**Kick-off: four-wheel mobile manipulator with a six-axis collaborative arm**

University labs working on picking and handling want an arm that drives itself to the work. We will supply complete sets, about 30 a year. We are a small machining and sheet-metal shop: we can't tool up moulds or casting patterns for this number, and two fitters do all the assembly.

**Driving**
- Dry concrete, firm paths and rubber matting. At least 0.6 m/s, and 100 mm clear under the body.
- It must turn round in an aisle 1.3 m wide.
- Parked with the arm folded, it fits in 1,100 x 750 x 1,100 mm (length, width, height).
- No more than 150 kg without a load, the limit of the labs' lift tables.

**Handling**
- 5 kg at the tool face, which includes gripper and camera.
- The tool face reaches 800 mm from the arm's base axis. Joints turn at 150°/s or more, and positions repeat within 0.2 mm.
- It grips objects up to 80 mm wide, in front and on both sides, and from the floor up to 500 mm ahead of its front edge.

**Fits**
- Tool face to ISO 9409-1-50-4-M6.
- The labs also use the arm on benches with 230 V mains. Their bench plates have four M8 threads on a 132 mm circle, with two 8 mm dowel holes on the same circle.

**Power and safety**
- 30 minutes away from mains with everything working hard.
- One person changes the battery with the vehicle standing on its wheels.
- The operator works from a hand unit with a screen. Stopping must be possible from that unit and from the vehicle.
- When power is lost, wheels and gripped object stay held, and the fingers sink no more than 50 mm.

---

**What the brief loads**

- Shoulder: with the tool pointing outward, the pads are 1,036 mm from the shoulder axis. 4 kg held and 1 kg of gripper and camera give 4 x 9.81 x 1.04 + 1 x 9.81 x 0.96 = 50 N m. With the arm's own weight I estimate 117 N m.
- Wheels: the worst case is turning on the spot, when the tyres scrub sideways.
- Tipping: stretched forward, load and arm put about 11 kg·m ahead of the front axle. The rest of the vehicle, at least 90 kg, holds back with 90 x 0.256 = 23 kg·m. That is for standing still; a stop on the move pitches everything forward. So the controller lets the wheels drive only while the joints' encoders show the arm folded. A stop from full speed is still to be tested before release.

**Turning in the aisle**

1. *Skid steering on four equal wheels.* Car steering at 35° lock on a 512 mm wheelbase turns about a point 512 / tan 35° = 731 mm from its centreline, which is already too wide. Skid steering turns on the spot. The outermost corner, the camera's bracket on the folded arm, runs at about 550 mm radius, a 1.1 m circle.
2. *310 mm pneumatic tyres and no suspension.* Springs would let the base rock under the arm. The price is that a wheel can go light on uneven ground.
3. *One gearmotor a side, with a chain to the second axle.* Two 190 mm motors end to end on one axle need 380 mm, and the inner walls are 320 mm apart. So the left motor drives the front axle and the right one the rear.
   - A turn on concrete at friction 0.6, loaded, needs 0.6 x 133 x 9.81 x 256/555 x 0.155 = 56 N m a side. Matting at 0.8 needs 75.
   - The motor gives 1.1 N m x 64 x 0.85 = 60 N m, and 90 at peak.
4. *08B-1 chain on 13 teeth.* A 14-tooth sprocket would leave the chain 0.1 mm from the floor of the tub. If one wheel takes the whole peak, the chain pulls 90 / 0.0265 = 3.4 kN, about a fifth of its strength. A roller takes up slack, and an acetal guide carries the lower run.
5. *Self-aligning flange bearings in a double wall.* They accept the errors of a welded tub. The hollow gearmotor rides on its axle, and a rubber-bushed arm holds its case, so nothing needs lining up.

**An arm that repeats within 0.2 mm**

6. *Strain wave reducers, 101 to 1.* A planetary gearhead with one arcminute of backlash already moves the tool face 0.27 mm at 918 mm.
7. *Two module sizes for six joints.* Base, shoulder and elbow share the large one, the wrists the small one.
   - Large: 1.8 N m x 101 x 0.74 = 134 N m without a break, against 117. The reducer is rated 140 mean and 204 peak.
   - Small: 14 N m, against about 12 at the first wrist.
   - An absolute encoder reads each output.
8. *Aluminium tubes between the joints*, 86 x 3 and 75 x 2.5 mm. At its bored end the upper one sees 117,000 / 14,270 = 8 MPa, so stiffness sets its size.
9. *A star on each rotor, caught by a sprung collar.* A friction brake strong enough would lengthen the joint. In a large joint the star slips at 2 N m, or 202 at the output, just under the reducer's peak. Until an arm of the star meets the collar, the rotor may turn 90°, or 0.89° at the joint.

**Holding the object**

10. *A screw-driven linkage gripper.* The screw locks itself, so the grip survives a power cut without a brake. 470 N on the nut give each pad at least 235 x 22 x cos 28° / (52 x cos 5°) = 88 N. 4 kg then need a friction of only 0.22 on the rubber pads. Parallel links open the pads 90 mm.

**One arm for vehicle and bench**

11. *Mains supplies in a separate cabinet, fed by an inverter on the vehicle.* A direct 48 V converter would waste less, but the bench would need a second supply. The cabinet stands at the rear and balances the arm. Spare arm cable runs round its feet. The gripper's driver sits on the cabinet's safety board and takes 48 V; one in the tub would stay behind on the vehicle. The rear stop button plugs in under the cabinet. A bench button with the same plug is to come with each set, so no contacts need bridging; it isn't in the model yet.
12. *Arm at the front on a pedestal*, which also houses the computer and carries the breaker. Its top is at 506 mm. The shoulder would sweep 6 mm above a 12 V converter 192 mm high and could crush a finger, so the converter is 172 mm high, which leaves 26.
13. *Battery of 24 V, 40 Ah low in the tub.* Inverter 16 A, converter and control 3 A and wheels 2 x 17 A make 53 A.
14. *Battery access through the deck.* The inverter's lid slides off to the left, then the service tray and the battery lift out. A side door would have to pass the wheels and chains.

**Cables**

15. Power and bus wires run from joint to joint through hollow axles. Camera and gripper cables run outside, where they are easy to change, with a 600 mm loop at the elbow. While they are tied on, software keeps base and wrists within a quarter turn of the parked pose. On the vehicle it also keeps the arm clear of cabinet, pedestal and pendant, which the joints' free turns would reach.

**Making 30 sets**

- Tub, pedestal and cabinet: laser-cut, folded and welded steel. The deck is aluminium, for weight.
- Joint housings and elbow: milled from 6061 billet, since there are no casting patterns. Bores are cut while the block is square.
- Flanges, shafts, axles and hubs: turned, with cross holes drilled in jigs.
- Joint lids, grilles and pendant shells: printed nylon.
- Gripper links: milled 7075 with reamed eyes.
- Bought: reducers, motors, bearings, chains, tyres, battery, drivers, inverter, supplies and camera.

**Assembly**

1. Weld and paint the tub. Fit bumpers, chain guides and inner bearings.
2. Push in the axles with their sprockets. Add outer bearings and hubs.
3. Join and tension the chains through the side windows. Fit gearmotors, then wheels.
4. Fit end panels, deck, pedestal and converter.
5. Wire and test the cabinet on the bench, then screw it to its stands.
6. Build six joint modules on the bench, couple them from the shoulder outward and set the arm on its foot.
7. Fit camera and gripper.
8. Lower battery and tray through the hatch. Slide on the lid with the inverter.

**Check against the brief**

- Speed: met, 47 rpm x π x 0.31 m = 0.76 m/s.
- Floors: not shown. On concrete and firm paths a turn on the spot takes 56 of the rated 60 N m a side, but at a guessed friction. Matting takes 75, which only the 90 N m peak covers, so turns there must be short. The torque must be measured on each floor, and a stronger gearmotor chosen if this one can't bear a whole turn.
- Clearance: met, 116 mm under the guide screws' tips, which leaves the tyres 16 to squash.
- Aisle: met, 1.1 m circle.
- Parked size: met, about 960 x 665 x 988 mm. The camera's bracket overhangs the front bumper by about 105 mm.
- Mass: met by estimate. The budget is 112 kg, but adding up the pieces gives about 128. To be weighed.
- Payload: met by calculation. The shoulder has 15% in hand and the first wrist about as much.
- Reach: met, 918 mm.
- Joint speed: met, 3,000 rpm / 101 = 178°/s at the large joints.
- Repeatability: to be tested, also on the soft tyres.
- Grip width: met, 90 mm.
- Front and sides: met, but the quarter-turn limit of the outside cables rules out work to the rear. With the tool down, the arm reaches only about 80° round to the left, because the hand sits 109 mm to the right of the base axis.
- Floor: met at the far limit, about 600 mm ahead of the bumper. With the tool upright, the second wrist touches the bumper while the fingers are still about 150 mm ahead. A tilted approach must be worked out, and how close to the bumper the arm can pick is to be tested.
- Tool face: met, four M6 on a 50 mm circle round a 31.5 mm recess.
- Bench plate: missed in part. Bolts, dowels and mains fit, the gripper's driver comes along in the cabinet, and the bench button, still to be added, will plug in where the rear one was. But the arm's cable leaves through the underside of the foot, so each plate needs a 32 mm hole 26 mm off its centre. Before release the exit must move to the foot's side, which the model doesn't have yet. The foot has only about 14 mm of free height there, too little for the 20 mm gland. A taller foot lifts the arm, so its paths past cabinet, pedestal and pendant have to be worked out with it.
- Running time: met, 40 Ah / 53 A = 45 minutes.
- Battery change: met, one person lifts its 10.5 kg once the slack cables over the hatch are pushed aside. The battery passes 3.5 mm from the cabinet, so it must come up straight.
- Hand unit: met, a pendant with a 12 inch touch screen.
- Stops: met, one on the pendant and one on the rear slope. They drop all eight brakes.
- Power loss: wheels and object stay held. The sinking misses its limit in the worst case: three joints at 0.89° let the fingers down about 30 mm, and any slip of the stars as they catch the falling arm adds to that. Without friction the shoulder's star slips 90 x 117 / (202 - 117) = 124°, or 22 mm at the pads. That makes about 52 mm, over the limit of 50. So the stars must get more arms before release.
- Two fitters: whether they can assemble 30 sets a year isn't shown; the hours must be added up.
- Weak spots: at the large joints the brake's slip torque lies only 1% under the reducer's peak, so each ring's slip must be measured and the nominal value lowered by the scatter. The joints have no hard stops and rely on their encoders; what saves the wires if one fails must be worked out.

design.py (build123d, millimetres) builds the pieces and their assembly, and ends with product, the parts list, where each made piece names the folder of its shop programs. Its other words: bodies: what moves as one, the first standing still; joins: how the copies of a body hold; joints: a tree, each at 0 in the pose drawn; after: joints that move first; holds_by: the pair that keeps a setting, or hand, or load; stops: copies that meet at the end of a range; loops: pins that close a linkage; couples: gears, screws, belts and cables; followers: pushed along until they touch; rolls: how it runs on the floor; springs: their two ends; cables: drawn only; order: each copy with the way it comes from, and how far; show: about six seconds of the product at work; along: threaded on before the wire is fixed; yearly: how many are made in a year; spec: the ratings, loads, sizes and flows of such a product; drives: what moves each axis; tools: tool points with their payload; unit: two parts of one bought reducer or screw. Part 1 of 6:

FILE: design.py
"""Four-wheel skid-steer vehicle with a six-axis collaborative arm, its control cabinet and a gripper."""
import math
from types import SimpleNamespace as Sizes

from build123d import *


# ---------------------------------------------------------------- Sizes: vehicle (the front is -x, the left side -y)
WHEELBASE, TYRE_D, TYRE_W = 512, 310, 110
TREAD_DEPTH, TREAD_GROOVE, TREAD_FROM, TREAD_RINGS, TREAD_SLANT = 5.5, 5, 122, (8, 24), 20  # the shoulder blocks begin at this radius; the ring grooves lie so far from the middle
TRACK = 555
AXLE_Z = TYRE_D / 2
TUB_X, TUB_T = 372, 3  # half length, sheet
TUB_Y, INNER_Y = 210, 163  # outer faces of the side plate and of the inner wall
BELLY_Z, BELLY_X, SEAM_Z = AXLE_Z - 37.5, 310, 208  # underside, half length of its flat, weld to the end walls
NOSE_Z, NOSE_ANGLE, NOSE_LIP_X = 310, 30, 280  # the sloping ends and their flanges under the deck
DECK_Z, DECK_T, DECK_X = 346, 4, 312
TUB_TOP, LID_TOP = DECK_Z - DECK_T, DECK_Z + DECK_T
FLOOR_Z = BELLY_Z + TUB_T
NOSE_X = TUB_X - (TUB_TOP - NOSE_Z) / math.tan(math.radians(NOSE_ANGLE))
LEDGE_W, LEDGE_Y = 31, 145  # the inner wall's top flange and its row of weld nuts
DECK_SCREWS = [(x, y) for x in (-291, 291) for y in (-70, 70)]
DECK_HOLE, DECK_HOLE_D = (-160, -55), 36  # for the leads, inside the pedestal
HATCH, HATCH_X, HATCH_LID, HATCH_SCREWS = (200, 260), -12, (220, 404), ((0, -192), (50, 192))  # in the deck, under the inverter, for battery and service tray
HATCH_NOTCH = (0, 134)  # the lid's right front corner is cut away round the converter
OIL_X, OIL_D = -139, 12  # plugged holes in the deck, over the chains
CLINCH_HOLE = {4: 5.4, 6: 8.7}  # for self-clinching nuts
PANEL_L, PANEL_W, PANEL_T, PANEL_SCREWS = 300, 50, 1.5, (280, 20)
PANEL_DEVICES, DEVICE_D = (-100, 0, 100), 16  # buttons and sockets along an end panel, their thread
BUMPER_X, BUMPER_Z, BUMPER_R, BUMPER_RUN = 416, 263, 52, 300
BUMPER_D, BUMPER_WALL, BUMPER_GAP = 22, 2, 0.4  # the tube; half the gap at its butt weld
STAY_Y, STAY_T, STAY_H, STAY_BOLTS = 95, 4, 30, ((24, -16), (24, 16))
PANEL_NUT_H = 4

# Running gear, measured along an axle from the vehicle's middle plane
AXLE_D, UNIT, UNIT_BOLTS, UNIT_FLANGE, UNIT_HUB, UNIT_RING = 20, (113, 60), 90, 12, 25.5, (28.2, 2.3, 33.3)  # flanged bearing UCFL204; its inner ring: outside, from, to
OUTER_SEAT, WALL_BORES = TUB_Y + UNIT_RING[1], (36, 58.5)  # the side plate's bore lets the sprocket through
STUB_FROM, AXLE_FROM, AXLE_TO, AXLE_COLLAR = 85, 125, 282, 26
STUB_KEY, SPROCKET_KEY, HUB_KEY = (6, 6, 36, 3.5, 105), (6, 6, 25, 3.5, 188), (6, 6, 36, 3.5, 262.5)  # DIN 6885: width, height, length, depth, place
CHAIN_PITCH, CHAIN_LINKS, CHAIN_ROLLER, CHAIN_H, CHAIN_W, CHAIN_AT = 12.7, 94, 8.51, 11.8, (7.75, 14.5), 178  # 08B-1, ISO 606
SPROCKET_TEETH, SPROCKET_D, SPROCKET_T, SPROCKET_HUB, SPROCKET_L = 13, 57.4, 7.2, 37, 28  # the largest that clears the belly
SPROCKET_R, SPROCKET_TO = CHAIN_PITCH / 2 / math.sin(math.pi / SPROCKET_TEETH), CHAIN_AT - SPROCKET_T / 2 + SPROCKET_L
ROLLER_D, ROLLER_W, ROLLER_X, ROLLER_TRAVEL = 40, 20, 165, (57, 19)  # near the idle axle; up, by which it takes up 3% of the chain, and down to slacken it
CHAIN_RUN = ((CHAIN_LINKS - SPROCKET_TEETH) * CHAIN_PITCH - WHEELBASE) / 2  # half of the upper run
CHAIN_LIFT = math.sqrt((CHAIN_RUN ** 2 - (WHEELBASE / 2) ** 2) * (1 - (ROLLER_X / CHAIN_RUN) ** 2))  # of the upper run, where the roller takes up the slack
ROLLER_UP = CHAIN_LIFT + SPROCKET_R - CHAIN_H / 2 - ROLLER_D / 2 - 0.05
ROLLER_PIN_L, ROLLER_SLOT, LINK_HOLE, LINK_HOLE_D = CHAIN_AT - INNER_Y + ROLLER_W / 2 + 2, 11, (130, 35), 25
CHAIN_WINDOW, CHAIN_COVER, COVER_AT, CHAIN_COVER_T, CHAIN_COVER_SCREWS = (70, 100), (86, 128), (99, 152), 2, 114  # behind the idle wheel; distance and angle from its axle
CHAIN_GUIDE, GUIDE_RIDGE, GUIDE_GROOVE, GUIDE_SCREWS, GUIDE_ROW = (450, 23, 4), (6, 3.7), (6, 1.5), (-200, -100, 0, 100, 200), 14.5  # under the lower run, between the sprockets; width and height of ridge and groove
GUIDE_RAMP = (30, 1.5)  # length and fall of the lead-in at each end of the ridge
MOTOR_FACE, MOTOR_D, MOTOR_L, MOTOR_PILOT, MOTOR_PCD, QUILL_D = 106, 64, 190, 40, 52, 30
ARM_T, ARM_L, ARM_TURN, BUSH, LUG_T = 6, 85, 160, (25, 16, 18), 5  # torque arm; its bush: outside, length, length of the inner sleeve
LUG_AT = MOTOR_FACE + (ARM_T + BUSH[2]) / 2
RIM_T, RIM_SEAT, RIM_LIP, RIM_DEPTH, RIM_WELL, RIM_BORE = 2, 152, 176, 46, 118, 36
VALVE_Z, VALVE_TURN, VALVE_HOLE, VALVE_D, VALVE_BEND = 10.5, 60, 11.5, 8, (15, 32, 10)  # bent valve TR87 in the wall of the well; its two legs and their radius
WHEEL_PCD, WHEEL_TURNS, HUB_D, HUB_T, LUGS = 90, (-15, 65, -10, 50), 106, 10, 24
HUB_FROM, HUB_FACE, HUB_TO, HUB_WASHER_T = TUB_Y + UNIT_RING[2], TRACK / 2 - RIM_T, AXLE_TO + 1, 4

# Inside the tub
BATTERY, BATTERY_X, STRAP_T, STRAP_W, STRAP_FLANGE, STRAP_TAB = (185, 210, 165), -14, 2, 110, 22, (50, 24)
BATTERY_Z, BATTERY_PAD, PAD_GAP = FLOOR_Z + STRAP_T, (110, 130, 5), 3.5  # the foam is squeezed to the gap
TRAY, TRAY_T, TRAY_SCREWS = (190, 256), 3, (80, 238)
TRAY_Z = BATTERY_Z + BATTERY[2] + PAD_GAP + TRAY_T  # the tray's top; the places on it are measured from the battery's middle
SWITCHGEAR_X, PLUG_Y, FUSE_Y, CONTACTOR_Y, CARD_X, DRIVER_Y = -66, -75, -8, 68, 28, 78
BATTERY_PLUG, PLUG_IN, FUSE, FUSE_SCREWS, CONTACTOR, CONTACTOR_SCREWS, DRIVER, DRIVER_SCREWS = (16, 37, 48), 24, (30, 36, 26), 48, (40, 56, 36), 68, (100, 56, 32), 112
BOARD_T, CARD, CARD_HOLES, CLINCH_H = 1.6, (130, 90), (120, 80), 8  # base and safety boards
CARD_PLUGS, LEADS_Z = CLINCH_H - TRAY_T + BOARD_T + 4, FUSE[2] + 6  # heights over the tray of the base board's plugs and of their leads
HEADER_X = CARD[0] / 2 - 6
HEADERS = {**{name: (-HEADER_X, y) for name, y in (("fuse box", -30), ("front socket 3", -20.5), ("front socket 2", -11), ("left driver", 2), ("computer", 17), ("front socket 1", 29))},
           **{name: (HEADER_X, y) for name, y in (("stop buttons", -28), ("right driver", -12.5), ("power button", 0.5), ("contactor", 14), ("rear socket", 28))}}

# ---------------------------------------------------------------- Sizes: deck
ARM_X, PEDESTAL_X, PEDESTAL_Y, PEDESTAL_TOP, PEDESTAL_T = -211, (-302, -124), 110, 506, 4
PEDESTAL_FOOT_Y, PEDESTAL_FOOT_X, PEDESTAL_BOLTS = 208, (-156, -173), (-265, -186)  # the right flange ends before the converter
WINDOW_X, WINDOW_Z, TONGUE_H = (-242, -160), (438, 491), 24  # in the pedestal's left side; a tongue of the wall reaches into it behind the rail
MOUNT_Z = PEDESTAL_TOP
COMPUTER, COMPUTER_X, COMPUTER_Z, COMPUTER_SCREWS = (130, 150, 37), -333, 446, [(x, y) for x in (-280, -220) for y in (-55, 55)]
RAIL_X, RAIL_Z, RAIL_L, RAIL_SCREWS, BREAKER = -170, 465, 82, 68, (36, 83, 68)  # top-hat rail 35 x 7.5, EN 60715
SOCKET_AT, SOCKET_FLANGE, SOCKET_SCREWS = (-220, 404), 34, 27
FUSE_BOX, FUSE_BOX_AT, FUSE_BOX_SCREWS = (60, 50, 34), (-221, 430), [(-36, 0), (36, 0)]  # on the pedestal's right side
INVERTER, INVERTER_AT, INVERTER_BASE, SKID = (171, 280, 74), (-10, -30), 4, (196, 25, 12)
INVERTER_SCREWS = [(x * 92, y * 85) for x in (-1, 1) for y in (-1, 1)]
CONVERTER, CONVERTER_AT, CONVERTER_BASE = (132, 72, 172), (-93, 171), 2.5  # on the deck beside the inverter; the shoulder passes 26 over it
CONVERTER_SCREWS = [(x * (CONVERTER[0] / 2 + 6), y * (CONVERTER_AT[1] - LEDGE_Y)) for x in (-1, 1) for y in (-1, 1)]
NETWORK_BOX, NETWORK_AT = (28, 80, 54), (-44, -70)

# Cabinet, from the middle of its lower back edge: 475 wide
CABINET_AT, CABINET, CABINET_T = (82, 0, 444), (209, 475, 313), 1.5
FRAME_T, FRAME_W, DOOR_GAP, DOOR_LIP, SEAL_INSET, COLLAR_H = 3, 30, 25, 14.5, (5, 17), 22
HINGE, HINGE_T, HINGE_SCREWS, HINGE_Z, HINGE_LIP = 40, 5, 25, (50, 263), 24  # on the right side, where the door's lip is deeper
LOCK_AT, LOCK_D, LOCK_FLATS, LOCK_TURN, CAM_T, CAM_CATCH = (-184, 195), 19, 16, 90, 3, 7
STAND_T, STAND_Y, STAND_X, STAND_WEB, STAND_BOLTS, STAND_TOP_Y = 3, 166, (18, 198), (53, 122), (33, 183), 217
POST, POST_WALL, POST_X, POST_Y, POST_L = 25, 2, 108, 187, CABINET_AT[2] - DECK_Z - STAND_T
FAN, FAN_AT, FAN_HOLES, GRILLE, GRILLE_T, MAT, MAT_T = (120, 25), (68, 233), 105, 132, 8, 106, 4
VENT_SLOT, VENT_PITCH, VENT_ROWS = (23.5, 4), (25.5, 6), (13, 17, 17, 13)  # finger-proof slots in the wall behind each mat, column by column
SUPPLY, SUPPLY_AT, SUPPLY_SCREWS = (175, 70, 120), (94.5, 58), (141, 38)
HANDLE_X, HANDLE_SPAN, HANDLE_H = 92, 132, 43
BACK_STUDS, DOOR_STUDS, STUD_D, BACK_NECK, DOOR_NECK = ((-200, 295), (200, 295)), ((-80, 256), (80, 256)), 9, 14, 3.3
MAINBOARD, MAINBOARD_AT, SAFETY_AT, SAFETY_POST = 170, (-65, 190), (105, 190), (-13, -26)
MAINBOARD_HOLES = [(x - MAINBOARD / 2, y - MAINBOARD / 2) for x, y in ((6.35, 10.16), (163.83, 33.02), (6.35, 165.1), (163.83, 165.1))]  # Mini-ITX
GLANDS, GLAND_D = [*((110, y) for y in (-90, -30, 30, 90)), (45, 45), (45, 90)], 20  # pendant, data, mains, arm, the stop circuit's socket and gripper
STOP_HOLE = (CABINET_AT[0] + GLANDS[4][0], GLANDS[4][1])  # for one more gland, in the deck
SHUNT, SHUNT_AT, SHUNT_SCREWS = (56, 70, 36), (48, -28), ((0, -25), (0, 25))  # takes the arm's braking energy
FLOOR_EARTH, DOOR_EARTH = (165, 50), (175, 50)
PENDANT, PENDANT_AT, PENDANT_TILT, PENDANT_WALL = (326, 245, 36), (379.5, 0, 638), 10, 3
SCREEN, SCREEN_X, PENDANT_SCREWS = (246, 185), -18, ((-148, -108), (-148, 108), (122, -108), (146, 108))
PENDANT_STOP, PENDANT_BUTTON = (138, 22), (138, 72)

# ---------------------------------------------------------------- Sizes: arm
UPPER_ARM, FOREARM, SHOULDER_Z, WRIST_SIDE, FLANGE_REACH = 425, 392.25, 97.2, 109.15, 82.3
UPPER_ANGLE, FOREARM_DIP, WRIST_TILT, TOOL_TURN = 50, 4, 5, 6
# A joint module stands on its coupling plane, with the output toward -z, the lid toward +z and the port toward +x.
LARGE = Sizes(
    name="Large", d=118, wall=4, cross=65, port=71, seam=(75, 92, 125), lid_top=135, lid_crown=(25, 300), lid_edge=9,
    socket_d=117, spigot=104, spigot_l=11, spigot_bore=88, screw=4, coupling_l=12, seal_cord=2.5,
    seal_bore=105.5, gear_d=110, gear_z=(9, 20, 43), gear_pcd=102, gear_screws=12, gear_l=35,  # size 25 strain wave unit
    out_d=85, out_pcd=77, pilot=46, wave=(29, 62), wave_z=(16, 36),
    stator=(85, 63), stack=(51, 17), coil=5.5, rim=2.2, rotor_bore=51, floor=76,  # 85 x 17 motor
    front=(25, 37, 7), rear=(25, 37, 7), shaft_bore=19, axle=(16, 1.5), star=(24, 34, 53), ring_d=28,
    lip_seal=(32, 42, 4), rear_t=5, catch_l=16,
    post_r=48, post_turn=0, post_l=15, board_r=53, notch=(30, 38), brake=(30.5, 140, 13, 20), collar_d=13, leads=(36.5, 180),
    axle_plug=(30, -55), port_plug=(27, 30), plug=(7.5, 13, 17.5), lead_d=15, ring_turn=205, wire=2.4)
SMALL = Sizes(
    name="Small", d=76, wall=3.5, cross=46.5, port=48.15, seam=(55, 74, 86), lid_top=101, lid_crown=(-6, 250), lid_edge=8,
    socket_d=75, spigot=65, spigot_l=9, spigot_bore=53, screw=3, coupling_l=8, seal_cord=2,
    seal_bore=66.4, gear_d=70, gear_z=(8, 16, 31.5), gear_pcd=64, gear_screws=8, gear_l=25,  # size 14 strain wave unit
    out_d=50, out_pcd=44, pilot=28, wave=(14, 36), wave_z=(14, 27),
    stator=(50, 35), stack=(38, 8), coil=4, rim=1.6, rotor_bore=26, floor=53,  # 50 x 8 motor
    front=(12, 21, 5), rear=(15, 24, 5), shaft_bore=10, axle=(8, 1), star=(14, 22, 34), ring_d=17,
    lip_seal=(18, 24, 3), rear_t=3, catch_l=14,
    post_r=29, post_turn=60, post_l=15, board_r=33, notch=(0, 24), brake=(21, 125, 10, 16), collar_d=11, leads=(22.5, 215),
    axle_plug=(21, -100), port_plug=(15.5, 0), plug=(7.5, 10, 17.5), lead_d=13, ring_turn=158, wire=1.6)
BAND_GAP, BAND_T, SLIDE_T, SLIDE_GAP, SEAL_T, LID_WALL = 2.5, 2, 1.5, 0.6, 1.2, 2.5
COUPLING_TURNS = (30, *(22.5 + 45 * k for k in range(1, 8)))  # the first screw is out of step: a module fits one way only
BLEND, WINDOW_R = 6, 8.5  # between barrel and port; corners of the window inside the port
STAR_T, STAR_ARMS, UPPER_POST, AXLE_SEAT, LINER_T, LINER_OUT = 4, 4, 15, 5, 0.5, 1.2
RING_H, AXLE_BUSH_H, WAVE_H, DOWEL_L = 6, 3, 1.5, 16  # output encoder ring, its bush, wave washer as fitted, output dowel
CODE_RING_T, CODE_TRACK_IN = 1.5, 1.5  # the rotor's reflective code ring, and how far inside its rim the track lies
FRONT_FLOOR, SEAL_PLATE_T, SEAL_PLATE_FIT, BEARING_LIP = 6, 1.5, 0.16, 1.5  # floor of the front bearing's seat, wall of the grease room and its play, shoulder for an outer ring
SNAP_T, SNAP_W, SNAP_GROOVE, SNAP_DEPTH = 1.2, 1.75, 1.3, 0.4  # snap rings without lugs, and their grooves
PIN_D, PIN_HOLE, ARMATURE_D, CATCH_D, CATCH_BORE, SLEEVE_D = 3, 3.8, 5, 4, 4.2, 6  # the solenoid's plunger; the brake collar on its post
CATCH_PIN, CATCH_HOLE = CATCH_D + 0.01, CATCH_D - 0.02  # the m6 pin, and the undersize reamer for its press fit
BRAKE_STROKE, BRAKE_GAP, SLIP_T = 3, 0.8, 0.7
BRAKE_SPRING = (0.4, 7, 3, 3, 11)  # wire, mean diameter, coils, length as drawn and free
FIT, SPIGOT_FIT, BOND, PRESS, SEAT_FIT, LEAD = 0.04, 0.1, 0.03, 0.02, 0.02, 0.5  # on the diameter: slip fits, room for adhesive, press fits, seats of outer rings; lead-in chamfer
for m in (LARGE, SMALL):
    m.front_z = FRONT_FLOOR + WAVE_H  # the front rotor bearing stands on the wave washer
    m.front_top = m.front_z + m.front[2]
    m.gear_seat = m.gear_z[2] + SEAL_PLATE_T
    m.stack_top = sum(m.stack)
    m.neck = m.stator[0] - 2 * m.rim + 2  # bore round the end windings, pilot of the rear flange
    m.pilot_z, m.flange_top = m.floor - 1.5, m.floor + m.rear_t  # the two faces of the rear flange
    m.rear_z = m.floor + 1
    m.rear_top = m.rear_z + m.rear[2]
    m.star_z = m.rear_top + 3
    m.board_z = m.flange_top + m.post_l
    m.board_top = m.board_z + BOARD_T
    m.ring_z = m.board_top + 2
    m.axle_top = m.ring_z + RING_H
    m.axle_d = m.axle[0] + 1  # between its two stepped ends
    m.slide_w = m.spigot_l + 1
    m.gear_thread = m.gear_l - m.gear_seat + m.gear_z[1] + 1.5
    m.recess_d = m.socket_d - 2 * SLIDE_T
FOOT_D, FOOT_T, FOOT_PCD, FOOT_H = 149, 20, 132, SHOULDER_Z - LARGE.cross  # four M8 and two 8 mm dowels on a 132 circle
FOOT_SINK, FOOT_FLOOR, FOOT_GLAND_X = (14, 8.5), 6, 26  # counterbores; the cable's gland stands behind the axis, clear of the computer
UPPER_TUBE, FORE_TUBE, TUBE_LAP, UPPER_COLLAR, FORE_COLLAR = (86, 3), (75, 2.5), 22, 10, 12  # diameter and wall
TUBE_SKIM, TUBE_PIN = 0.3, (4, 6)  # bored out of the tubes' ends; the pin that sets each lap's angle
COLLAR_T, COLLAR_PCD, COLLAR_DOWEL = 4, 96, 12  # flanges of the upper arm, their circle of screws, length of their dowel
UPPER_Y = LARGE.port + LARGE.cross
FOREARM_Y = WRIST_SIDE - SMALL.port - SMALL.cross
ELBOW_DROP, ELBOW_REACH, ELBOW_SECTIONS = LARGE.port - FOREARM_Y, 67, (117, 113, 100, 84, 76)
ELBOW_POCKETS, ELBOW_BORE = ((100, 0, -38), (88, 4, -54), (72, 9, -68), (48, 15, -80)), (61, 18)  # diameter, x, floor; diameter, x of the floor
UPPER_TUBE_L, FORE_TUBE_L = UPPER_ARM - 2 * (LARGE.port + UPPER_COLLAR), FOREARM - ELBOW_REACH - SMALL.port - FORE_COLLAR
TOOL_L, TOOL_D, TOOL_STEP, TOOL_PCD, TOOL_RECESS = FLANGE_REACH - SMALL.cross, 63, 6.5, 50, 31.5  # ISO 9409-1-50-4-M6
TOOL_THREAD, TOOL_FLOOR, TOOL_BOARD_R, TOOL_POST_R, TOOL_SOCKET_Z = 9.5, 21, 24, 19, -19.5

# Camera and gripper, measured down from the tool flange's face
BRACKET_D, BRACKET_T, BRACKET_REACH, CAMERA, CAMERA_X, CAMERA_SCREWS = 79, 12.5, 100, (25, 90, 25), -78, 45
GRIP_D, GRIP_WALL, GRIP_PLATE, GRIP_FACE, GRIP_LAP = 75, 2, 14, 56, 2.5  # the round body; its shell lies on a lap at each end
GRIP_MOTOR, GRIP_MOTOR_HOLES, GRIP_PILOT, GRIP_SCREW, GRIP_PITCH = (42.3, 33.4), 31, (22, 2), (6, 35), 1  # NEMA 17 with a Tr6 x 1 lead screw
GRIP_BOLT_SEAT, GRIP_FLOOR, GRIP_DECK, MOTOR_POCKET, TIE_RODS, DOWEL_SLOT = 4, 7, 41, 43, (52, 20), (8, 5)
TIE_SEAT, MOTOR_SCREW_SEAT = GRIP_FACE - 4.5, GRIP_FACE - 3  # floors of the counterbores
PALM_W, PALM_TOP, PALM_RIM, PALM_BLEND, SIDE_PLAY = 24, 82, 5, 4, 0.2
LINK_L, LINK_W, LINK_R, ROOT_R, NECK_W, NECK_L = 52, 32, 4.5, 5.5, 10, 19
OUTER_PIVOT, PIVOT_SHIFT = (31, 61), (-12, 16)  # across and down; from each outer pivot of the parallelogram to its inner one
INNER_PIVOT = tuple(a + b for a, b in zip(OUTER_PIVOT, PIVOT_SHIFT))
LINK_SHUT, LINK_ANGLE, LINK_OPEN = -5, 48, 51  # the links' lean, outward: shut, as drawn, and 90 open
LINK_MID, LEVER_L, LEVER_R = (LINK_SHUT + LINK_OPEN) / 2, 22, 3.5  # the levers point at the lead screw in mid stroke
OUTER_FORK, INNER_FORKS = 6.5, (7, 18)  # from a pivot to the floor of its fork
LINK_BUSH, LINK_PINS = (5.5, 4), (16, PALM_W, LINK_W)  # outside and length; lengths of the pins in lever, palm and forks
NUT, NUT_GAP, NUT_SLOT, NUT_ROOM, LEVER_ROOM = (17, 27, 12), 4.3, 6.6, 32, (11, 47)  # floors of the nut's gaps and slots; length of its pocket; where the levers' slots begin
NUT_SLOT_W = CATCH_D + 0.05
POCKET_R, CORNER_R = 4.25, 1.75  # left by the cutters
PAD, TIP_T, FINGER_T, FINGER_L, FINGER_HEEL, TIP_SCREWS = (22, 2, 24), 3, 5, 20, 5.5, ((-7, -5.5), (7, -5.5))
PAD_IN = INNER_PIVOT[0] + LINK_L * math.sin(math.radians(LINK_SHUT))  # from a finger's inner pivot to the face of its pad

# ---------------------------------------------------------------- Shared features
UP, DOWN = (Align.CENTER, Align.CENTER, Align.MIN), (Align.CENTER, Align.CENTER, Align.MAX)
PITCH = {3: 0.5, 4: 0.7, 5: 0.8, 6: 1, 8: 1.25, 10: 1.5}
CLEAR = {3: 3.4, 4: 4.5, 5: 5.5, 6: 6.6, 8: 9, 10: 11}
FLIP, HALF_TURN = Rot(180, 0, 0), Rot(0, 0, 180)


def polar(radius, angle, z=0):
    return Vector(radius * math.cos(math.radians(angle)), radius * math.sin(math.radians(angle)), z)


def frame(origin, z_dir, x_dir=None):
    return Plane(origin=origin, x_dir=x_dir, z_dir=z_dir).location


def ring_of(diameter, count, z=0, start=0):
    return [Pos(polar(diameter / 2, start + 360 * k / count, z)) for k in range(count)]


def grid_of(dx, dy, z=0):
    return [Pos(x * dx / 2, y * dy / 2, z) for x in (-1, 1) for y in (-1, 1)]


def spots(points, z=0):
    return [Pos(x, y, z) for x, y in points]


def each(outer, inner):
    """Every inner place within every outer one."""
    outer, inner = ([p] if isinstance(p, Location) else p for p in (outer, inner))
    return [a * b for a in outer for b in inner]


def both_sides(places):
    """The right side is the left one turned half round."""
    return each([Rot(), HALF_TURN], places)


def half_section(points):
    """Half of a turned section through (radius, z); a third number chamfers that corner."""
    corners, outline = [Vector(p[:2]) for p in points], []
    for k, p in enumerate(points):
        here, neighbours = corners[k], (corners[k - 1], corners[(k + 1) % len(points)])
        outline += [here + (n - here).normalized() * p[2] for n in neighbours] if len(p) > 2 else [here]
    return Plane.XZ * Face(Wire.make_polygon(outline))


def folded(plane, points, t, radius=None):
    """Section of a bent sheet. The points follow one face; the metal lies to their left."""
    radius, path = radius or t, [Vector(p) for p in points]
    left = [Vector(0, 0, 1).cross(b - a).normalized() for a, b in zip(path, path[1:])]
    other = [p + (a + b) * t / (1 + a.dot(b)) for p, a, b in zip(path, left[:1] + left, left + left[-1:])]
    section = Face(Wire.make_polygon(path + other[::-1]))
    for k in range(1, len(path) - 1):
        inner, outer = (other[k], path[k]) if left[k - 1].cross(left[k]).Z > 0 else (path[k], other[k])
        for corner, r in ((inner, radius), (outer, radius + t)):
            section = section.fillet_2d(r, [section.vertices().sort_by_distance(corner)[0]])
    return plane * section


def rod(d, low, high, bore=0, mode=Mode.ADD):
    """A cylinder or a ring on the z axis."""
    revolve(half_section([(bore / 2, low), (d / 2, low), (d / 2, high), (bore / 2, high)]), Axis.Z, mode=mode)


def block(x, y, z, mode=Mode.ADD):
    """A box between two values on each axis; a single number is a centred width."""
    x, y, z = (sorted(v) if isinstance(v, tuple) else (-v / 2, v / 2) for v in (x, y, z))
    with Locations((x[0], y[0], z[0])):
        Box(x[1] - x[0], y[1] - y[0], z[1] - z[0], align=Align.MIN, mode=mode)


def holes(places, d, depth):
    """Plain holes, each along -z of its place."""
    with Locations(*each(places, Pos(0, 0, 1))):
        Cylinder(d / 2, depth + 1, align=DOWN, mode=Mode.SUBTRACT)


def blind_threads(places, d, depth):
    """Tapped holes, drilled three pitches deeper than their thread."""
    core, floor = (d - PITCH[d]) / 2, depth + 3 * PITCH[d]
    tool = Solid.revolve(half_section([(0, 0), (d / 2, 0), (d / 2, -depth), (core, -depth), (core, -floor), (0, -floor - 0.6 * core)]), 360, Axis.Z)
    with Locations(*places):
        add(tool, mode=Mode.SUBTRACT)


def threads(places, d, length, male=False, pitch=None):
    """The threads of a bought part, each along -z of its place."""
    return [{"male": male, "d": d, "pitch": pitch or PITCH[d], "from": list(p.position), "to": list((p * Pos(0, 0, -length)).position)} for p in each(places, Pos())]


def hexagon(across, low, high, mode=Mode.ADD):
    extrude(Plane.XY.offset(low) * Face(Wire.make_polygon([polar(across / math.sqrt(3), 60 * k) for k in range(6)])), high - low, dir=(0, 0, 1), mode=mode)


# ---------------------------------------------------------------- Standard parts
KEY_SIZE = {3: 2.5, 4: 3, 5: 4, 6: 5, 8: 6, 10: 8}


def shank(d, length, top=0):
    return [(0, -length), (d / 2, -length, 0.12 * d), (d / 2, top)]


def make_cap_screw(d, length):
    head = {3: 5.5, 4: 7, 5: 8.5, 6: 10, 8: 13, 10: 16}[d]
    with BuildPart() as screw:
        revolve(half_section([*shank(d, length), (head / 2, 0), (head / 2, d, 0.1 * d), (0, d)]), Axis.Z)
        hexagon(KEY_SIZE[d], 0.45 * d, d, Mode.SUBTRACT)
    return screw.part


def make_button_screw(d, length):
    head, high = {3: 5.7, 4: 7.6, 5: 9.5, 6: 10.5}[d], 0.55 * d
    with BuildPart() as screw:
        with BuildSketch(Plane.XZ):
            with BuildLine():
                Polyline((0.4 * d, high), (0, high), *shank(d, length)[:1], (d / 2, -length), (d / 2, 0), (head / 2, 0), (head / 2, 0.15 * high))
                RadiusArc((head / 2, 0.15 * high), (0.4 * d, high), -1.2 * d)
            make_face()
        revolve(axis=Axis.Z)
        hexagon({3: 2, 4: 2.5, 5: 3, 6: 4}[d], 0.35 * high, high, Mode.SUBTRACT)
    return screw.part


def make_countersunk_screw(d, length):
    with BuildPart() as screw:
        revolve(half_section([*shank(d, length, -0.62 * d), (1.12 * d, 0), (0, 0)]), Axis.Z)
        hexagon({3: 2, 4: 2.5}[d], -0.4 * d, 0, Mode.SUBTRACT)
    return screw.part


def make_tapping_screw(d, length):
    with BuildPart() as screw:
        revolve(half_section([*shank(d, length), (0.96 * d, 0), (0.96 * d, 0.75 * d, 0.3 * d), (0, 0.75 * d)]), Axis.Z)
        for x, y in ((d, 0.2 * d), (0.2 * d, d)):
            block(x, y, (0.35 * d, d), Mode.SUBTRACT)
    return screw.part


def make_hexagon_bolt(length):
    with BuildPart() as bolt:
        hexagon(13, 0, 5.3)
        revolve(half_section([(0, 0), (7.6, 0), (7.6, 5.3, 1.1), (0, 5.3)]), Axis.Z, mode=Mode.INTERSECT)
        revolve(half_section([*shank(8, length), (0, 0)]), Axis.Z)
    return bolt.part


def make_carriage_bolt(length):
    """M10, with a short square neck."""
    with BuildPart() as bolt:
        with BuildSketch(Plane.XZ):
            with BuildLine():
                Polyline((0, 5.5), (0, -length), (4, -length), (5, 1 - length), (5, 0), (11, 0), (11, 0.8))
                RadiusArc((11, 0.8), (0, 5.5), -16)
            make_face()
        revolve(axis=Axis.Z)
        block(10.4, 10.4, (-4, 0))
    return bolt.part


def make_set_screw(d, length):
    with BuildPart() as screw:
        revolve(half_section([*shank(d, length), (0, 0)]), Axis.Z)
        hexagon(d / 2, -0.4 * length, 0, Mode.SUBTRACT)
    return screw.part


def make_nut(d, across, high):
    with BuildPart() as nut:
        hexagon(across, 0, high)
        rod(d, 0, high, mode=Mode.SUBTRACT)
    return nut.part


def make_lock_nut(d):
    """With a nylon insert."""
    across, body, high = {4: (7, 3.2, 5), 10: (16, 8.4, 11.4)}[d]
    with BuildPart() as nut:
        hexagon(across, 0, body)
        rod(0.94 * across, body, high)
        rod(d, 0, high, mode=Mode.SUBTRACT)
    return nut.part


def make_clinch_nut(d):
    outside, high = {4: (7.9, 2), 6: (11, 4)}[d]
    with BuildPart() as nut:
        rod(outside, 0, high, d)
        rod(CLINCH_HOLE[d], -0.9, 0, d)
    return nut.part


def make_insert():
    with BuildPart() as insert:
        rod(4, -5, 0, 3)
    return insert.part


def make_ring_terminal():
    with BuildPart() as terminal:
        rod(8, 0, 0.8, 4.3)
        block((3, 10), 4, (0, 0.8))
        block((9, 18), 4, (0, 4))  # crimp barrel
    return terminal.part


def make_spring(wire, mean, coils, length):
    with BuildPart() as spring:
        with BuildLine() as path:
            Helix((length - wire) / coils, length - wire, mean / 2, center=(0, 0, wire / 2))
        with BuildSketch(Plane(path.line @ 0, z_dir=path.line % 0)):
            Circle(wire / 2)
        sweep(path=path.line, is_frenet=True)
    return spring.part


def make_ring(d, high, bore=0):
    """Washers, dowels, bands and plain tubes."""
    with BuildPart() as ring:
        rod(d, 0, high, bore)
    return ring.part


def make_wave_washer(outside):
    """Three waves, as it lies squeezed."""
    t, rise = 0.3, (WAVE_H - 0.3) / 2
    edge = lambda r: Edge.make_spline([polar(r, a, rise + rise * math.cos(math.radians(3 * a))) for a in range(0, 360, 10)], periodic=True)
    with BuildPart() as washer:
        extrude(Face.make_surface_from_curves(edge(outside / 2 - 2.4), edge(outside / 2 - 0.2)), t, dir=(0, 0, 1))
    return washer.part


def make_tube(size, length):
    return make_ring(size[0], length, size[0] - 2 * size[1])


def make_standoff(length, stud):
    with BuildPart() as standoff:
        hexagon(5.5, 0, length)
        rod(3, -stud, 0)
        holes(Pos(0, 0, length), 3, min(length - 1, 8))
    return standoff.part


def make_bearing_ring(size, outer):
    bore, outside, width = size
    r = (bore + 0.32 * (outside - bore)) / 2 + 0.05 * outer
    race = [(r, 0), (r, width / 2 - 1.2), (r + 1.2, width / 2), (r, width / 2 + 1.2), (r, width)]
    with BuildPart() as ring:
        revolve(half_section(race + ([(outside / 2, width, 0.3), (outside / 2, 0, 0.3)] if outer else [(bore / 2, width), (bore / 2, 0)])), Axis.Z)
    return ring.part


def make_o_ring(bore, cord):
    with BuildPart() as ring:
        Torus((bore + cord) / 2, cord / 2)
    return ring.part


def make_key(key):
    width, height, length, *_ = key
    with BuildPart() as part:
        with BuildSketch(Plane.XZ):
            SlotOverall(length, width, rotation=90)
        extrude(amount=-height)
    return part.part


def key_place(key, shaft_d=AXLE_D):
    return Pos(0, shaft_d / 2 - key[3], key[4])


def keyway(key, shaft_d, low, high):
    """Broached through a hub."""
    block(key[0] + 0.05, (0, shaft_d / 2 - key[3] + key[1] + 0.3), (low, high), Mode.SUBTRACT)


def make_box(size):
    """Pads, mats and plain cases, standing on z = 0."""
    with BuildPart() as box:
        Box(*size, align=UP)
    return box.part


# ---------------------------------------------------------------- Joint module
def port_frame(m):
    """The coupling plane of a housing's port; the neighbour stands on its +z side."""
    return frame((m.port, 0, m.cross), (1, 0, 0), (0, 0, 1))


def radial_screws(m, diameter):
    """The coupling screws, on a circle round the spigot and pointing at its axis."""
    return [Rot(0, 0, turn) * Pos(diameter / 2, 0, -m.slide_w / 2) * Rot(0, 90, 0) for turn in COUPLING_TURNS]


def coupling_heads(m):
    return radial_screws(m, m.recess_d - 0.6)


def gear_screws(m, z):
    return each(ring_of(m.gear_pcd, m.gear_screws, z, 180 / m.gear_screws), FLIP)


def output_screws(m, z):
    return each(ring_of(m.out_pcd, 8, z), FLIP)


def output_dowel(m, z):
    return Pos(polar(m.out_pcd / 2, 22.5, z))


def posts(m, z):
    return ring_of(2 * m.post_r, 3, z, m.post_turn)


def seam_line(m, lift=0):
    r, (low, middle, high) = m.d / 2 + 1, m.seam
    return (-r, low + lift), (0, middle + lift), (r, high + lift)


def above_seam(m, lift=0):
    """All that lies on the lid's side of the curved seam."""
    low, middle, high = seam_line(m, lift)
    with BuildPart() as room:
        with BuildSketch(Plane.XZ):
            with BuildLine():
                ThreePointArc(low, middle, high)
                Polyline(high, (high[0], 2 * m.lid_top), (low[0], 2 * m.lid_top), low)
            make_face()
        extrude(amount=m.d, both=True)
    return room.part


def socket_cuts(m, at=Location(), recess=True):
    """The bore for a spigot, the recess for the slide ring and the countersunk screw holes."""
    bore = half_section([(0, 1), (m.spigot / 2 + LEAD, 1), (m.spigot / 2 + LEAD, 0), (m.spigot / 2, -LEAD), (m.spigot / 2, -m.spigot_l - 0.5), (0, -m.spigot_l - 0.5)])
    ring = half_section([(m.recess_d / 2, 1), (m.socket_d / 2 + BLEND + 1, 1), (m.socket_d / 2 + BLEND + 1, -m.slide_w), (m.recess_d / 2, -m.slide_w)])
    head, hole = 1.12 * m.screw, CLEAR[m.screw] / 2
    sink = half_section([(0, 1), (head + 1, 1), (hole, hole - head), (hole, -8), (0, -8)])
    with Locations(at):
        add([Solid.revolve(section, 360, Axis.Z) for section in ([bore, ring] if recess else [bore])], mode=Mode.SUBTRACT)
    with Locations(*each(at, coupling_heads(m))):
        add(Solid.revolve(sink, 360, Axis.Z), mode=Mode.SUBTRACT)


def spigot_outline(m):
    """From the spigot's bore round to its shoulder."""
    r = (m.spigot - SPIGOT_FIT) / 2
    return [(m.spigot_bore / 2, -m.spigot_l), (r, -m.spigot_l, LEAD), (r, 0)]


def housing_skin(m):
    """The main barrel and the port that crosses it, both longer than the housing."""
    with BuildPart() as skin:
        with Locations(Pos(0, 0, -20) * Rot(0, 0, 180)):
            Cylinder(m.d / 2, m.lid_top + 40, align=UP)
        with Locations(Pos(0, 0, m.cross) * Rot(0, 90, 0)):
            Cylinder(m.socket_d / 2, m.port + 20, align=UP)
        fillet(skin.edges().filter_by(GeomType.BSPLINE), BLEND)
    return skin.part


def port_window(m):
    """The wires' way from under the lid into the port, as seen from the port."""
    with BuildSketch() as window:
        Circle(m.spigot / 2 - 2)
        with Locations((m.floor + 1.5 - m.cross, 0)):
            Rectangle(m.d, 2 * m.d, align=(Align.MIN, Align.CENTER), mode=Mode.INTERSECT)
        fillet(window.vertices().group_by(Axis.X)[0], WINDOW_R)
    return window.face()


def window_depth(m):
    return math.ceil(m.port - math.sqrt((m.d / 2 - m.wall) ** 2 - (m.spigot / 2 - 2) ** 2))


def make_housing(m):
    with BuildPart() as housing:
        add(housing_skin(m))
        block((-m.d, m.port), 2 * m.d, (BAND_GAP, m.lid_top), Mode.INTERSECT)
        socket_cuts(m, port_frame(m))
        add(above_seam(m), mode=Mode.SUBTRACT)
        rod(m.d - 2 * m.wall, m.floor + 1.5, m.lid_top, mode=Mode.SUBTRACT)
        extrude(port_frame(m) * port_window(m), window_depth(m), dir=(-1, 0, 0), mode=Mode.SUBTRACT)
        # seats of the gear unit, the stator and the rear flange
        gear, stator, seat = m.gear_d / 2, m.stator[0] / 2, m.post_r + 4.5
        revolve(half_section([(0, 0), (gear + LEAD, 0), (gear + LEAD, BAND_GAP), (gear, BAND_GAP + LEAD), (gear, m.gear_seat), (stator, m.gear_seat, LEAD),
                              (stator, m.stack_top), (m.neck / 2, m.stack_top), (m.neck / 2, m.floor), (seat, m.floor), (seat, m.floor + 3), (0, m.floor + 3)]), Axis.Z, mode=Mode.SUBTRACT)
        blind_threads(gear_screws(m, m.gear_seat), m.screw, m.gear_thread)
        blind_threads(posts(m, m.floor), 3, 6.5)
    return housing.part


def lid_body(m, inset):
    """A cup with a shallow crown, whose top lies a little off the barrel's axis."""
    centre, crown = m.lid_crown
    with BuildPart() as body:
        rod(m.d + 1 - 2 * inset, m.seam[0] - 5, m.lid_top + 5)
        with Locations(Pos(centre, 0, m.lid_top - crown) * Rot(90, 0, 0) * Rot(0, 0, 180)):
            Sphere(crown - inset, mode=Mode.INTERSECT)
        fillet(body.faces().filter_by(GeomType.SPHERE).edges(), m.lid_edge - inset)
    return body.part


def make_lid(m):
    seat, outside = m.board_top + UPPER_POST, lid_body(m, 0)
    with BuildPart() as hollow:
        add(lid_body(m, LID_WALL))
        rod(m.d + 1 - 2 * LID_WALL, 0, m.seam[0])
    with BuildPart() as wells:
        with Locations(*posts(m, seat)):
            Cylinder(5, m.lid_top, align=UP)
        add(lid_body(m, 1), mode=Mode.INTERSECT)
    with BuildPart() as lid:
        add(outside)
        add(hollow.part, mode=Mode.SUBTRACT)
        add(above_seam(m, SEAL_T), mode=Mode.INTERSECT)
        add(wells.part)  # on the port's side the screw's well hangs below the seam
        holes(posts(m, m.lid_top), 6.6, m.lid_top - seat - 3)
        holes(posts(m, seat + 3), 3.4, 4)
    return lid.part


def make_lid_seal(m):
    """Foam strip, as it lies squeezed on the seam."""
    with BuildPart() as seal:
        rod(m.d - 0.4, 0, m.lid_top, m.d - 4)
        add(above_seam(m), mode=Mode.INTERSECT)
        add(above_seam(m, SEAL_T), mode=Mode.SUBTRACT)
    return seal.part


def seal_groove(m):
    """Root diameter, lower edge and width of the groove for the output seal, which is greased and squeezed by a tenth."""
    return m.seal_bore, BAND_GAP + 1.5, {2.5: 3.15, 2: 2.65}[m.seal_cord]


def make_output_flange(m):
    """Takes the gear's output to the next link and carries the hollow axle. The front rotor bearing floats in it on a wave washer."""
    top, seat, r, axle = m.gear_z[0], FRONT_FLOOR, m.gear_d / 2 - 0.2, m.axle[0] / 2
    (root, low, width), race = seal_groove(m), (m.front[1] + SEAT_FIT) / 2
    with BuildPart() as flange:
        revolve(half_section([(axle - m.axle[1], 0, LEAD), (m.spigot_bore / 2, 0), *spigot_outline(m), (r, 0), (r, top, 0.3), ((m.pilot - FIT) / 2, top),
                              ((m.pilot - FIT) / 2, m.front_top, LEAD), (race, m.front_top, LEAD), (race, seat),
                              (axle, seat), (axle, seat - AXLE_SEAT), (axle - m.axle[1], seat - AXLE_SEAT)]), Axis.Z)
        rod(m.d, low, low + width, root, Mode.SUBTRACT)
        holes(output_screws(m, 0), CLEAR[m.screw], top)
        holes(output_dowel(m, top), m.screw, top)
        holes(radial_screws(m, m.spigot), m.screw, (m.spigot - m.spigot_bore) / 2 + 0.3)
    return flange.part


def make_gear_case(m):
    """Outer ring of the crossed-roller bearing, with the hat-shaped flexspline."""
    (face, ring, top), race, flex = m.gear_z, m.out_d / 2 + 0.05, m.wave[1] / 2 + 0.05
    middle, outside = (ring + top - 4) / 2, (m.gear_d - FIT) / 2
    with BuildPart() as case:
        revolve(half_section([(race, ring), (outside, ring, LEAD), (outside, top, LEAD), (race, top), (race, top - 1), (flex, top - 1), (flex, m.wave_z[0]), (flex + 0.5, m.wave_z[0]),
                              (flex + 0.5, top - 3), (race, top - 3), (race, middle + 3), (race + 3, middle), (race, middle - 3)]), Axis.Z)
        holes(gear_screws(m, ring), CLEAR[m.screw], top)
    return case.part


def make_gear_output(m):
    """Circular spline and inner ring of the crossed-roller bearing."""
    (face, ring, top), race, teeth = m.gear_z, m.out_d / 2, m.wave[1] / 2 + 0.6
    middle = (ring + top - 4) / 2
    with BuildPart() as output:
        revolve(half_section([(m.pilot / 2, face), (race, face), (race, middle - 3), (race + 3, middle), (race, middle + 3), (race, top - 3.5), (teeth, top - 3.5),
                              (teeth, m.front_top), (m.pilot / 2, m.front_top)]), Axis.Z)
        holes(output_screws(m, face), m.screw, 10)
        holes(output_dowel(m, face) * FLIP, m.screw + FIT, 10)
    return output.part


def make_wave_generator(m):
    (bore, outside), (low, high) = m.wave, m.wave_z
    with BuildPart() as wave:
        rod(outside, low, (low + high) / 2, bore)
        rod(bore + 8, low, high, bore)
    return wave.part


def make_seal_plate(m):
    """Closes the reducer's grease room toward the motor. The gear screws clamp it, with flange sealant, between gear case and housing; its hub holds the shaft seal."""
    (track, outside, wide), low, rim = m.lip_seal, m.gear_z[2], (m.gear_d - SEAL_PLATE_FIT) / 2
    seat, mouth = outside / 2, low - wide - LEAD
    with BuildPart() as plate:
        revolve(half_section([(track / 2 + 1, low), (seat, low), (seat, mouth, LEAD), (seat + 3, mouth, 0.3), (seat + 3, low), (rim, low), (rim, m.gear_seat, 0.3), (track / 2 + 1, m.gear_seat)]), Axis.Z)
        holes(gear_screws(m, low), CLEAR[m.screw], SEAL_PLATE_T)
    return plate.part


def make_shaft_seal(m):
    """Rubber on a steel ring, its lip toward the grease at -z; shell and lip are drawn a little into seat and shaft."""
    shaft, seat, wide = m.lip_seal[0] / 2, m.lip_seal[1] / 2 + 0.05, m.lip_seal[2]
    with BuildPart() as seal:
        revolve(half_section([(seat, 0, 0.3), (seat, -wide), (seat - 1, -wide), (seat - 1, -1), (shaft + 1.2, -1), (shaft + 0.6, 0.3 - wide), (shaft - 0.15, 1 - wide), (shaft + 0.6, 0)]), Axis.Z)
    return seal.part


def make_snap_ring(bore, outside):
    """As it lies in its groove."""
    with BuildPart() as ring:
        rod(outside, 0, SNAP_T, bore)
        block((0, outside), 0.15 * bore, (0, SNAP_T), Mode.SUBTRACT)
    return ring.part


def bore_groove(m):
    return m.rear[1] + 2 * SNAP_DEPTH


def shaft_groove(m):
    return m.rear[0] - 2 * SNAP_DEPTH


def make_bore_ring(m):
    return make_snap_ring(bore_groove(m) - 2 * SNAP_W, bore_groove(m))


def make_shaft_ring(m):
    return make_snap_ring(shaft_groove(m), shaft_groove(m) + 2 * SNAP_W)


def make_stator(m):
    """Laminations with their slots, and the end windings."""
    (outside, bore), (low, length) = m.stator, m.stack
    with BuildPart() as stator:
        rod(outside - 0.05, low, low + length, bore)
        with Locations(Pos(0, 0, low)), PolarLocations(bore / 2, 18):
            Box(2.4, 1.2, length, align=UP, mode=Mode.SUBTRACT)
        for z, end in ((low, low - m.coil), (low + length, low + length + m.coil)):
            revolve(half_section([(bore / 2 + 1.3, z), (outside / 2 - m.rim, z), (outside / 2 - m.rim, end, 1.2), (bore / 2 + 1.3, end, 1.2)]), Axis.Z)
    return stator.part


def make_rotor(m):
    outside, low, high = m.stator[1] - 1.2, m.stack[0] - 2, m.stack_top + 2
    with BuildPart() as rotor:
        rod(outside, low, high, m.rotor_bore)
        with Locations(Pos(0, 0, low)), PolarLocations(outside / 2, 20):
            Box(5, 0.5, high - low, align=UP, mode=Mode.SUBTRACT)  # between the magnets
    return rotor.part


def make_rotor_shaft(m):
    """Hollow; from below: front bearing, wave generator, hardened track of the shaft seal, rotor, rear bearing between shoulder and snap ring, brake star and encoder ring."""
    front, wave, rotor, rear, star = m.front[0] / 2 + 0.005, (m.wave[0] - BOND) / 2, (m.rotor_bore - BOND) / 2, m.rear[0] / 2 + 0.005, m.star[0] / 2 - 0.05
    low, high, bore, step, track = m.front_z, m.board_z - 2, m.shaft_bore / 2, min(wave, front + 1.5), m.lip_seal[0] / 2
    with BuildPart() as shaft:
        revolve(half_section([(bore, low), (front, low, 0.3), (front, m.front_top), (step, m.front_top), *([(wave, m.wave_z[0] - 1)] if step < wave else []), (wave, m.wave_z[1]), (track - LEAD, m.wave_z[1]),
                              (track, m.wave_z[1] + 2 * LEAD), (track, m.stack[0] - 2), (rotor, m.stack[0] - 2, LEAD), (rotor, m.stack_top + 2), (rotor + 2, m.stack_top + 2), (rotor + 2, m.stack_top + 4),
                              (rear + 1.2, m.stack_top + 4), (rear + 1.2, m.rear_z), (rear, m.rear_z), (rear, m.star_z, 0.2), (star, m.star_z), (star, high, 0.3), (bore, high)]), Axis.Z)
        rod(m.star[1], m.rear_top, m.rear_top + SNAP_GROOVE, shaft_groove(m), Mode.SUBTRACT)
        rod(m.star[1], m.star_z + 0.5, m.star_z + STAR_T - 0.5, m.star[0] - 2 * SLIP_T, Mode.SUBTRACT)  # groove of the tolerance ring
    return shaft.part


def lead_hole(m):
    """The motor's plug passes here."""
    return Pos(polar(*m.leads, m.flange_top))


def brake_place(m, z):
    return Rot(0, 0, m.brake[1]) * Pos(m.brake[0], 0, z)

def make_rear_flange(m):
    """Holds the rotor's fixed bearing between a lip and a snap ring, so that the reducer's thrust is taken both ways. It carries the brake's post and leads the board's heat to the housing."""
    pilot, seat, outside = (m.neck - FIT) / 2, (m.rear[1] + SEAT_FIT) / 2, m.post_r + 4
    with BuildPart() as flange:
        revolve(half_section([(seat, m.pilot_z, 0.3), (pilot, m.pilot_z, LEAD), (pilot, m.floor), (outside, m.floor), (outside, m.flange_top, 0.3), (seat + 2.5, m.flange_top),
                              (seat + 2.5, m.rear_top + 2, LEAD), (seat - BEARING_LIP, m.rear_top + 2), (seat - BEARING_LIP, m.rear_top), (seat, m.rear_top)]), Axis.Z)
        rod(bore_groove(m), m.rear_z - SNAP_GROOVE, m.rear_z, mode=Mode.SUBTRACT)
        holes(posts(m, m.flange_top), CLEAR[3], m.rear_t)
        holes(lead_hole(m), m.lead_d, m.flange_top - m.pilot_z)
        holes(brake_place(m, m.flange_top), CATCH_HOLE, m.flange_top - m.pilot_z)
    return flange.part


def make_brake_star(m):
    """The brake collar rises between its arms; it slips on a tolerance ring before the reducer reaches its peak torque."""
    bore, hub, tips = m.star
    with BuildPart() as star:
        with BuildSketch():
            Circle(hub / 2)
            with PolarLocations(0, STAR_ARMS // 2, angular_range=180):
                RectangleRounded(tips, 0.15 * tips, 1)
            Circle(bore / 2, mode=Mode.SUBTRACT)
        extrude(amount=STAR_T)
    return star.part


def make_tolerance_ring(m):
    """A band of spring steel; its waves press between groove and star."""
    with BuildPart() as ring:
        rod(m.star[0] + 3 * PRESS, 0, STAR_T - 1, m.star[0] - 2 * SLIP_T - 3 * PRESS)
        with PolarLocations(m.star[0] / 2, m.star[0]):
            Box(SLIP_T, 1.2, STAR_T - 1, align=UP, mode=Mode.SUBTRACT)
    return ring.part


def make_rotor_encoder_ring(m):
    """Read by light, so that it and the output's magnet across the board leave each other alone."""
    return make_ring(m.star[1], CODE_RING_T, m.star[0] - 0.05)


def make_hollow_axle(m):
    """Brings the output's angle back to the board and keeps the wires off the rotor. Pressed into the output flange up to its shoulder; a bush in the board steadies its top."""
    bore, end, body, low = m.axle[0] / 2 - m.axle[1], m.axle[0] / 2, m.axle_d / 2 - 0.025, FRONT_FLOOR
    with BuildPart() as axle:
        revolve(half_section([(bore, low - AXLE_SEAT + 0.3), (end + 0.015, low - AXLE_SEAT + 0.3, 0.3), (end + 0.015, low), (body, low), (body, m.ring_z),
                              (end - 0.015, m.ring_z), (end - 0.015, m.axle_top, 0.3), (bore, m.axle_top)]), Axis.Z)
    return axle.part


def encoder_screw(m, radius):
    return frame(polar(radius, m.ring_turn, m.ring_z + RING_H / 2), polar(1, m.ring_turn))


def make_output_encoder_ring(m):
    """Held on the axle's shoulder by a set screw; with the ring off, the board lifts out."""
    with BuildPart() as ring:
        rod(m.ring_d, m.ring_z, m.axle_top, m.axle[0])
        holes(encoder_screw(m, m.ring_d / 2), 3, (m.ring_d - m.axle[0]) / 2 + 0.5)
    return ring.part


def make_axle_liner(m):
    """Keeps the twisting wires off the edges of axle and output flange."""
    return make_tube((m.axle[0] - 2 * m.axle[1] - FIT, LINER_T), m.axle_top + 2 * LINER_OUT)


def make_band(m):
    """Stretched on to its flange."""
    return make_ring(m.socket_d + 1, BAND_T, round(0.984 * (m.gear_d - 0.4), 1))


def make_slide_ring(m):
    """Covers the coupling screws; it is slit, and springs open to go on and off."""
    with BuildPart() as ring:
        rod(m.socket_d, 0, m.slide_w, m.recess_d)
        block((0, m.socket_d), SLIDE_GAP, (0, m.slide_w), Mode.SUBTRACT)
    return ring.part


def make_solenoid(m):
    """Bonded on the board, its leads soldered beside it; drawn powered, with the brake released.
    A 48 V pulse pulls it in with 2.5 N or more against the spring's 1.3 N; the board then holds it at 2 W against 2 N."""
    with BuildPart() as solenoid:
        rod(m.brake[2], 0, m.brake[3], PIN_D + 0.1)
        rod(m.brake[2], 0.4 * m.brake[3], 0.9 * m.brake[3], m.brake[2] - 1, Mode.SUBTRACT)
        rod(ARMATURE_D + 0.2, 3.8, m.brake[3] - 2, mode=Mode.SUBTRACT)
    return solenoid.part


def make_brake_pin(m):
    """The solenoid's captive plunger. It runs in the solenoid alone, passes the board with room all round and only pushes on the top of the brake collar."""
    with BuildPart() as pin:
        rod(PIN_D, -BOARD_T - BRAKE_STROKE, m.brake[3])
        rod(ARMATURE_D, 4, m.brake[3] - 2 - BRAKE_STROKE)
        rod(6, m.brake[3], m.brake[3] + 1.5)  # pressed by hand to free the joint
    return pin.part


def make_brake_collar(m):
    """A hardened cap whose one guide is the post in the rear flange. Without power the spring lifts it between the star's arms, until it meets the board.
    When the 48 V is cut at speed, the board lives on its motor's own voltage, brakes the motor below 750 rpm and only then lets the pin go."""
    bore, sleeve, collar, roof = CATCH_BORE / 2, SLEEVE_D / 2, m.collar_d / 2, m.pilot_z + m.catch_l + 1
    low, seat, top, high = m.flange_top + 0.5, m.flange_top + BRAKE_SPRING[3], m.star_z - BRAKE_GAP, m.board_z - BRAKE_STROKE
    with BuildPart() as part:
        revolve(half_section([(0, roof), (bore, roof), (bore, low), (sleeve, low, 0.3), (sleeve, seat), (collar, seat, 0.2), (collar, top, 0.2), (sleeve, top), (sleeve, high, 0.2), (0, high)]), Axis.Z)
    return part.part


def make_joint_board(m):
    """Processor, three-phase bridge, both encoder readers, bus and brake switch."""
    angle, depth = m.notch
    with BuildPart() as board:
        with BuildSketch():
            Circle(m.board_r)
            with Locations(Rot(0, 0, angle) * Pos(depth + 15, 0)):
                RectangleRounded(30, 12, 2, mode=Mode.SUBTRACT)  # the wires pass here to the port
            with Locations(Rot(0, 0, m.leads[1]) * Pos(m.board_r, 0)):
                RectangleRounded(4 * m.wire, 4 * m.wire, 1, mode=Mode.SUBTRACT)  # and here from the motor
            Circle(m.axle_d / 2 + 1.025, mode=Mode.SUBTRACT)
        extrude(amount=BOARD_T)
        holes(posts(m, BOARD_T), 3.2, BOARD_T)
        holes(brake_place(m, BOARD_T), PIN_HOLE, BOARD_T)
    return board.part


def make_plug(size):
    """Its contacts pass the hollow axle singly and then click in."""
    deep, wide, high = size
    with BuildPart() as plug:
        block(deep, wide, (0, 0.57 * high))
        block(deep - 1, wide - 2, (0, high))
        block((0, deep / 2 + 0.8), 3, (0.4 * high, high))  # latch
    return plug.part


# ---------------------------------------------------------------- Foot, tubes, elbow and tool flange, each from its coupling plane
def foot_bolts(z):
    return ring_of(FOOT_PCD, 4, z, 45)


def foot_dowels(z):
    return ring_of(FOOT_PCD, 2, z, 90)
